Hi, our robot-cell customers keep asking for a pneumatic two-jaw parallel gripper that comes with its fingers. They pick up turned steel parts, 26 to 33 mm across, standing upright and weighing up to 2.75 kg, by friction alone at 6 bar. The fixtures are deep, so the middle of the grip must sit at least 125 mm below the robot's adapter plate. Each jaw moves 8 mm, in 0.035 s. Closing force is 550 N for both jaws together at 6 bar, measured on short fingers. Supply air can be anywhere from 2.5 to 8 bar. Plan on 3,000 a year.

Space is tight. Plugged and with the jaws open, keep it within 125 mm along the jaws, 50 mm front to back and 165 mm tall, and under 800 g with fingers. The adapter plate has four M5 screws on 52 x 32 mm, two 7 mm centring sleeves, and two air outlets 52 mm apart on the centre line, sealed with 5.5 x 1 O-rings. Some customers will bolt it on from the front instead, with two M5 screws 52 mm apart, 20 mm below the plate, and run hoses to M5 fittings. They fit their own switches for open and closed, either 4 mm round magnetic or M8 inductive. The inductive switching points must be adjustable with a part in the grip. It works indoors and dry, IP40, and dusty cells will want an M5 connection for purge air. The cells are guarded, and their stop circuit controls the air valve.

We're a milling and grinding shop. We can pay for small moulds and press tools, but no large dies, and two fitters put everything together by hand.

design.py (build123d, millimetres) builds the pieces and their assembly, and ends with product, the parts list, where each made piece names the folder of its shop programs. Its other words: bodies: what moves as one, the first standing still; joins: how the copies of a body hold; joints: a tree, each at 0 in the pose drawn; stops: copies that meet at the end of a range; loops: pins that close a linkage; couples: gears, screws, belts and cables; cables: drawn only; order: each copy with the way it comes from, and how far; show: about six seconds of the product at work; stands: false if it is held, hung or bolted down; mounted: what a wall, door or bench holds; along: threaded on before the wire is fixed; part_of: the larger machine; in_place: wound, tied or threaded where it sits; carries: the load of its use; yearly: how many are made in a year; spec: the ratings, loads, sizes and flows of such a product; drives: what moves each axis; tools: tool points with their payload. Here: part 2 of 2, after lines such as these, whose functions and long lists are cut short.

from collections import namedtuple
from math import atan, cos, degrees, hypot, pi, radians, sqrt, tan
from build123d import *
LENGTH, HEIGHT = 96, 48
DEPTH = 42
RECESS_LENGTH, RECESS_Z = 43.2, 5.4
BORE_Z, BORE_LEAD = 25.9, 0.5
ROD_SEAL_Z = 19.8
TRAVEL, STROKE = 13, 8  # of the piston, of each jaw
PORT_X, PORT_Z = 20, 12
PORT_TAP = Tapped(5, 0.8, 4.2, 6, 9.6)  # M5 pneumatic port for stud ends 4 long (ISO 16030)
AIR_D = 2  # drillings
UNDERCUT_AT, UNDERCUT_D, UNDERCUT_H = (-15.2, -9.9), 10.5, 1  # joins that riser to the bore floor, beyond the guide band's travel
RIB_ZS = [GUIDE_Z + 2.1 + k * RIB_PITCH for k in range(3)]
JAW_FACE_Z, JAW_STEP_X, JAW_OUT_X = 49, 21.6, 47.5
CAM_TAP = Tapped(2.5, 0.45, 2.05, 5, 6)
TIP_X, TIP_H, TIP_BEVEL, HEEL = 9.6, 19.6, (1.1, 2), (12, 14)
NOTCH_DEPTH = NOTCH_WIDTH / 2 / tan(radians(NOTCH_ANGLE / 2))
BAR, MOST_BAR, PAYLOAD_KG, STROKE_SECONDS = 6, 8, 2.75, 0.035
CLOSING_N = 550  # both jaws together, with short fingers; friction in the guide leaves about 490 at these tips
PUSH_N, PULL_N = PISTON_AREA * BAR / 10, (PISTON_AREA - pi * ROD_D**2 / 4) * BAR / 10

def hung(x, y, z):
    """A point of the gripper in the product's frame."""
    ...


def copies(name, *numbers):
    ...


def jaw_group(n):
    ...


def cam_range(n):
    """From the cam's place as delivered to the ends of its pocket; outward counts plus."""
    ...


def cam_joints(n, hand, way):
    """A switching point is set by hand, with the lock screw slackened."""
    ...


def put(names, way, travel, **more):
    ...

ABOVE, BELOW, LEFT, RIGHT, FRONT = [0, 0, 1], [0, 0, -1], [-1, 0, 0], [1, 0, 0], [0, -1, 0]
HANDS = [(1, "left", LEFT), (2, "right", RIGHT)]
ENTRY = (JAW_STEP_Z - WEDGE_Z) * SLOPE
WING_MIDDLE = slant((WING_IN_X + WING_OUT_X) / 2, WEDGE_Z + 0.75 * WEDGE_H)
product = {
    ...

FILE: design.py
    "joints": [
        {"name": "piston", "type": "slide", "on": "housing", "moves": "piston", "at": hung(0, 0, ROD_SEAL_Z), "axis": BELOW, "range": [0, TRAVEL]},
        {"name": "left jaw", "type": "slide", "on": "housing", "moves": "left jaw", "at": hung(JAW_STEP_X, 0, RIB_ZS[1]), "axis": LEFT, "range": [0, STROKE]},
        {"name": "right jaw", "type": "slide", "on": "housing", "moves": "right jaw", "at": hung(-JAW_STEP_X, 0, RIB_ZS[1]), "axis": RIGHT, "range": [0, STROKE]},
        *[joint for hand in HANDS for joint in cam_joints(*hand)],
    ],
    "couples": [
        {"follows": f"{hand} cam", "drive": f"{hand} cam screw", "ratio": -CAM_TAP.pitch / 360, "between": [f"Switch cam-{n}", f"Cam screw-{n}"]} for n, hand, _ in HANDS
    ],
    # Each wing of the wedge bears with flat faces in its jaw's slanted T-slot
    "loops": [
        {"type": "slot", "between": [body, "piston"], "at": hung(side * WING_MIDDLE[0], 0, WING_MIDDLE[1]), "axis": [0, 1, 0],
         "along": list(Vector(side * STROKE, 0, -TRAVEL).normalized())}
        for body, side in (("left jaw", 1), ("right jaw", -1))
    ],
    "stops": [
        {"joint": "piston", "at": 0, "between": ["Piston-1", "Cylinder cover-1"]},
        {"joint": "piston", "at": TRAVEL, "between": ["Piston-1", "Housing-1"]},
        *[{"joint": f"{hand} cam", "at": end, "between": [f"Switch cam-{n}", f"Base jaw-{n}"]} for n, hand, _ in HANDS for end in cam_range(n)],
    ],
    # Rated is the closing pull and peak the opening push, both at 6 bar and before seal friction
    "drives": [{"joint": "piston", "by": ["Housing-1", "Piston-1"], "rated": round(PULL_N), "peak": round(PUSH_N), "speed": round(TRAVEL / STROKE_SECONDS), "brake": False}],
    "tools": [{"on": "Finger-1", "at": [-TIP_X, 0, TIP_H / 2], "payload_kg": PAYLOAD_KG}],
    # Supply: air at 6 bar (2.5 to 8), 26.5 cm3 swept a cycle, from a 5/2 valve outside, which the guarded cell's stop circuit controls.
    # The left port opens and the right port closes; their plugs give way to fittings when the gripper is installed.
    # A pilot-operated check valve with a bleed comes loose with the gripper, for the closing line.
    # There is no electric rail, board or cable: switches (24 V, to the controller's inputs) are the user's, and none is fitted.
    "cables": [],
    "order": [
        {"put": ["Housing-1"]},
        put(["Sealing ball-1"], ABOVE, 10),
        put(["Rod seal-1"], BELOW, 35),  # folded through the rod hole into its groove
        put(["Rod bush-1"], BELOW, 30),
        *[{"group": f"jaw {n}", "steps": [{"put": [f"Base jaw-{n}"]}, put([f"Switch cam-{n}"], ABOVE, 10), put([f"Cam screw-{n}"], way, 30), put([f"Cam lock screw-{n}"], way, 6)]}
          for n, _, way in HANDS],
        put(["@jaw 1"], LEFT, 50),
        put(["@jaw 2"], RIGHT, 50),
        # Two stops of the assembly nest set the jaws where the wings enter their slots; the sinking wedge then draws them home
        put(["Wedge hook-1"], BELOW, 45, aside={name: [side * ENTRY, 0, 0] for n, side in ((1, -1), (2, 1)) for name in jaw_group(n)}),
        put(["Stem O-ring-1"], ABOVE, 10),
        # The guide strip is wound once round the piston; the seal is stretched over the rim into its groove
        {"group": "piston", "steps": [{"put": ["Piston-1"]}, put(copies("Magnet", 1, 2), BELOW, 6), put(["Piston seal-1"], ABOVE, 10), {"put": ["Guide band-1"], "in_place": "wound"}]},
        put(["@piston"], ABOVE, 15),
        put(["Piston screw-1"], ABOVE, 20),
        put(["Cover gasket-1"], ABOVE, 10),
        put(["Cylinder cover-1"], ABOVE, 10),
        put(copies("Cover screw", 1, 2, 3, 4), ABOVE, 15),
        put(["Cover plate-1"], BELOW, 5),
        put(copies("Plate screw", 1, 2, 3, 4), BELOW, 10),
        put([*copies("Port washer", 1, 2), "Purge plug-1", "Label-1"], FRONT, 6),
        put(copies("Port plug", 1, 2), FRONT, 8),
        put([*copies("Feed washer", 1, 2), *copies("Body sleeve", 1, 2)], ABOVE, 6),
        put(copies("Feed plug", 1, 2), ABOVE, 8),
        put(["Sensor bracket-1"], LEFT, 20),
        put(copies("Bracket screw", 1, 2), LEFT, 22),
        put(["Sensor bracket-2"], RIGHT, 20),
        put(copies("Bracket screw", 3, 4), RIGHT, 22),
        put(copies("Switch blank", 1, 2), ABOVE, 30),
        put(copies("Finger sleeve", 1, 2, 3, 4), BELOW, 6),
        put(copies("Finger", 1, 2), BELOW, 6),
        put([*copies("Long finger screw", 1, 2), *copies("Short finger screw", 1, 2)], BELOW, 112),
    ],
    "show": [
        {"move": {"piston": TRAVEL}, "seconds": 1.2},
        {"move": {"piston": 6}, "seconds": 0.7},
        {"move": {"piston": 6}, "seconds": 1},
        {"move": {"piston": TRAVEL}, "seconds": 0.7},
        {"move": {"piston": 0}, "seconds": 1.2},
        {"move": {"piston": TRAVEL}, "seconds": 0.6},
        {"move": {"piston": 0}, "seconds": 0.6},
    ],
    "carries": [{"on": copies("Finger", 1, 2), "newtons": round(PAYLOAD_KG * 9.81)}],
    "stands": False,
    "mounted": ["Housing-1"],
    "part_of": "robot arm",
    "spec": {
        "grams": 690,  # 510 bare, and 90 for each finger
        "size": [LENGTH, None, None],
        "ip": 40,
        "work": [{"drive": "piston", "by": "fluid", "out": out, "travel": STROKE, "newtons": CLOSING_N / 2, "rated": round(PULL_N)} for out in ("left jaw", "right jaw")],
        "loads": [
            {"on": "Finger-1", "newtons": round(CLOSING_N / 2 * MOST_BAR / BAR), "way": LEFT, "at": [-TIP_X - NOTCH_DEPTH, 0, TIP_H / 2]},
            {"on": "Finger-2", "newtons": round(CLOSING_N / 2 * MOST_BAR / BAR), "way": RIGHT, "at": [TIP_X + NOTCH_DEPTH, 0, TIP_H / 2]},
            {"in": "Housing-1", "bar": MOST_BAR},
        ],
        "flows": [
            {"of": "air", "bar": BAR, "in": hung(PORT_X, PORT_TAP.thread - DEPTH / 2, PORT_Z), "out": hung(12, 0, RECESS_Z + 3), "open": {"piston": TRAVEL}, "bore": AIR_D},
            {"of": "air", "bar": BAR, "in": hung(-PORT_X, PORT_TAP.thread - DEPTH / 2, PORT_Z), "out": hung(-14, 0, BORE_Z - 6), "open": {"piston": 0}, "bore": UNDERCUT_H},
        ],
    },
}
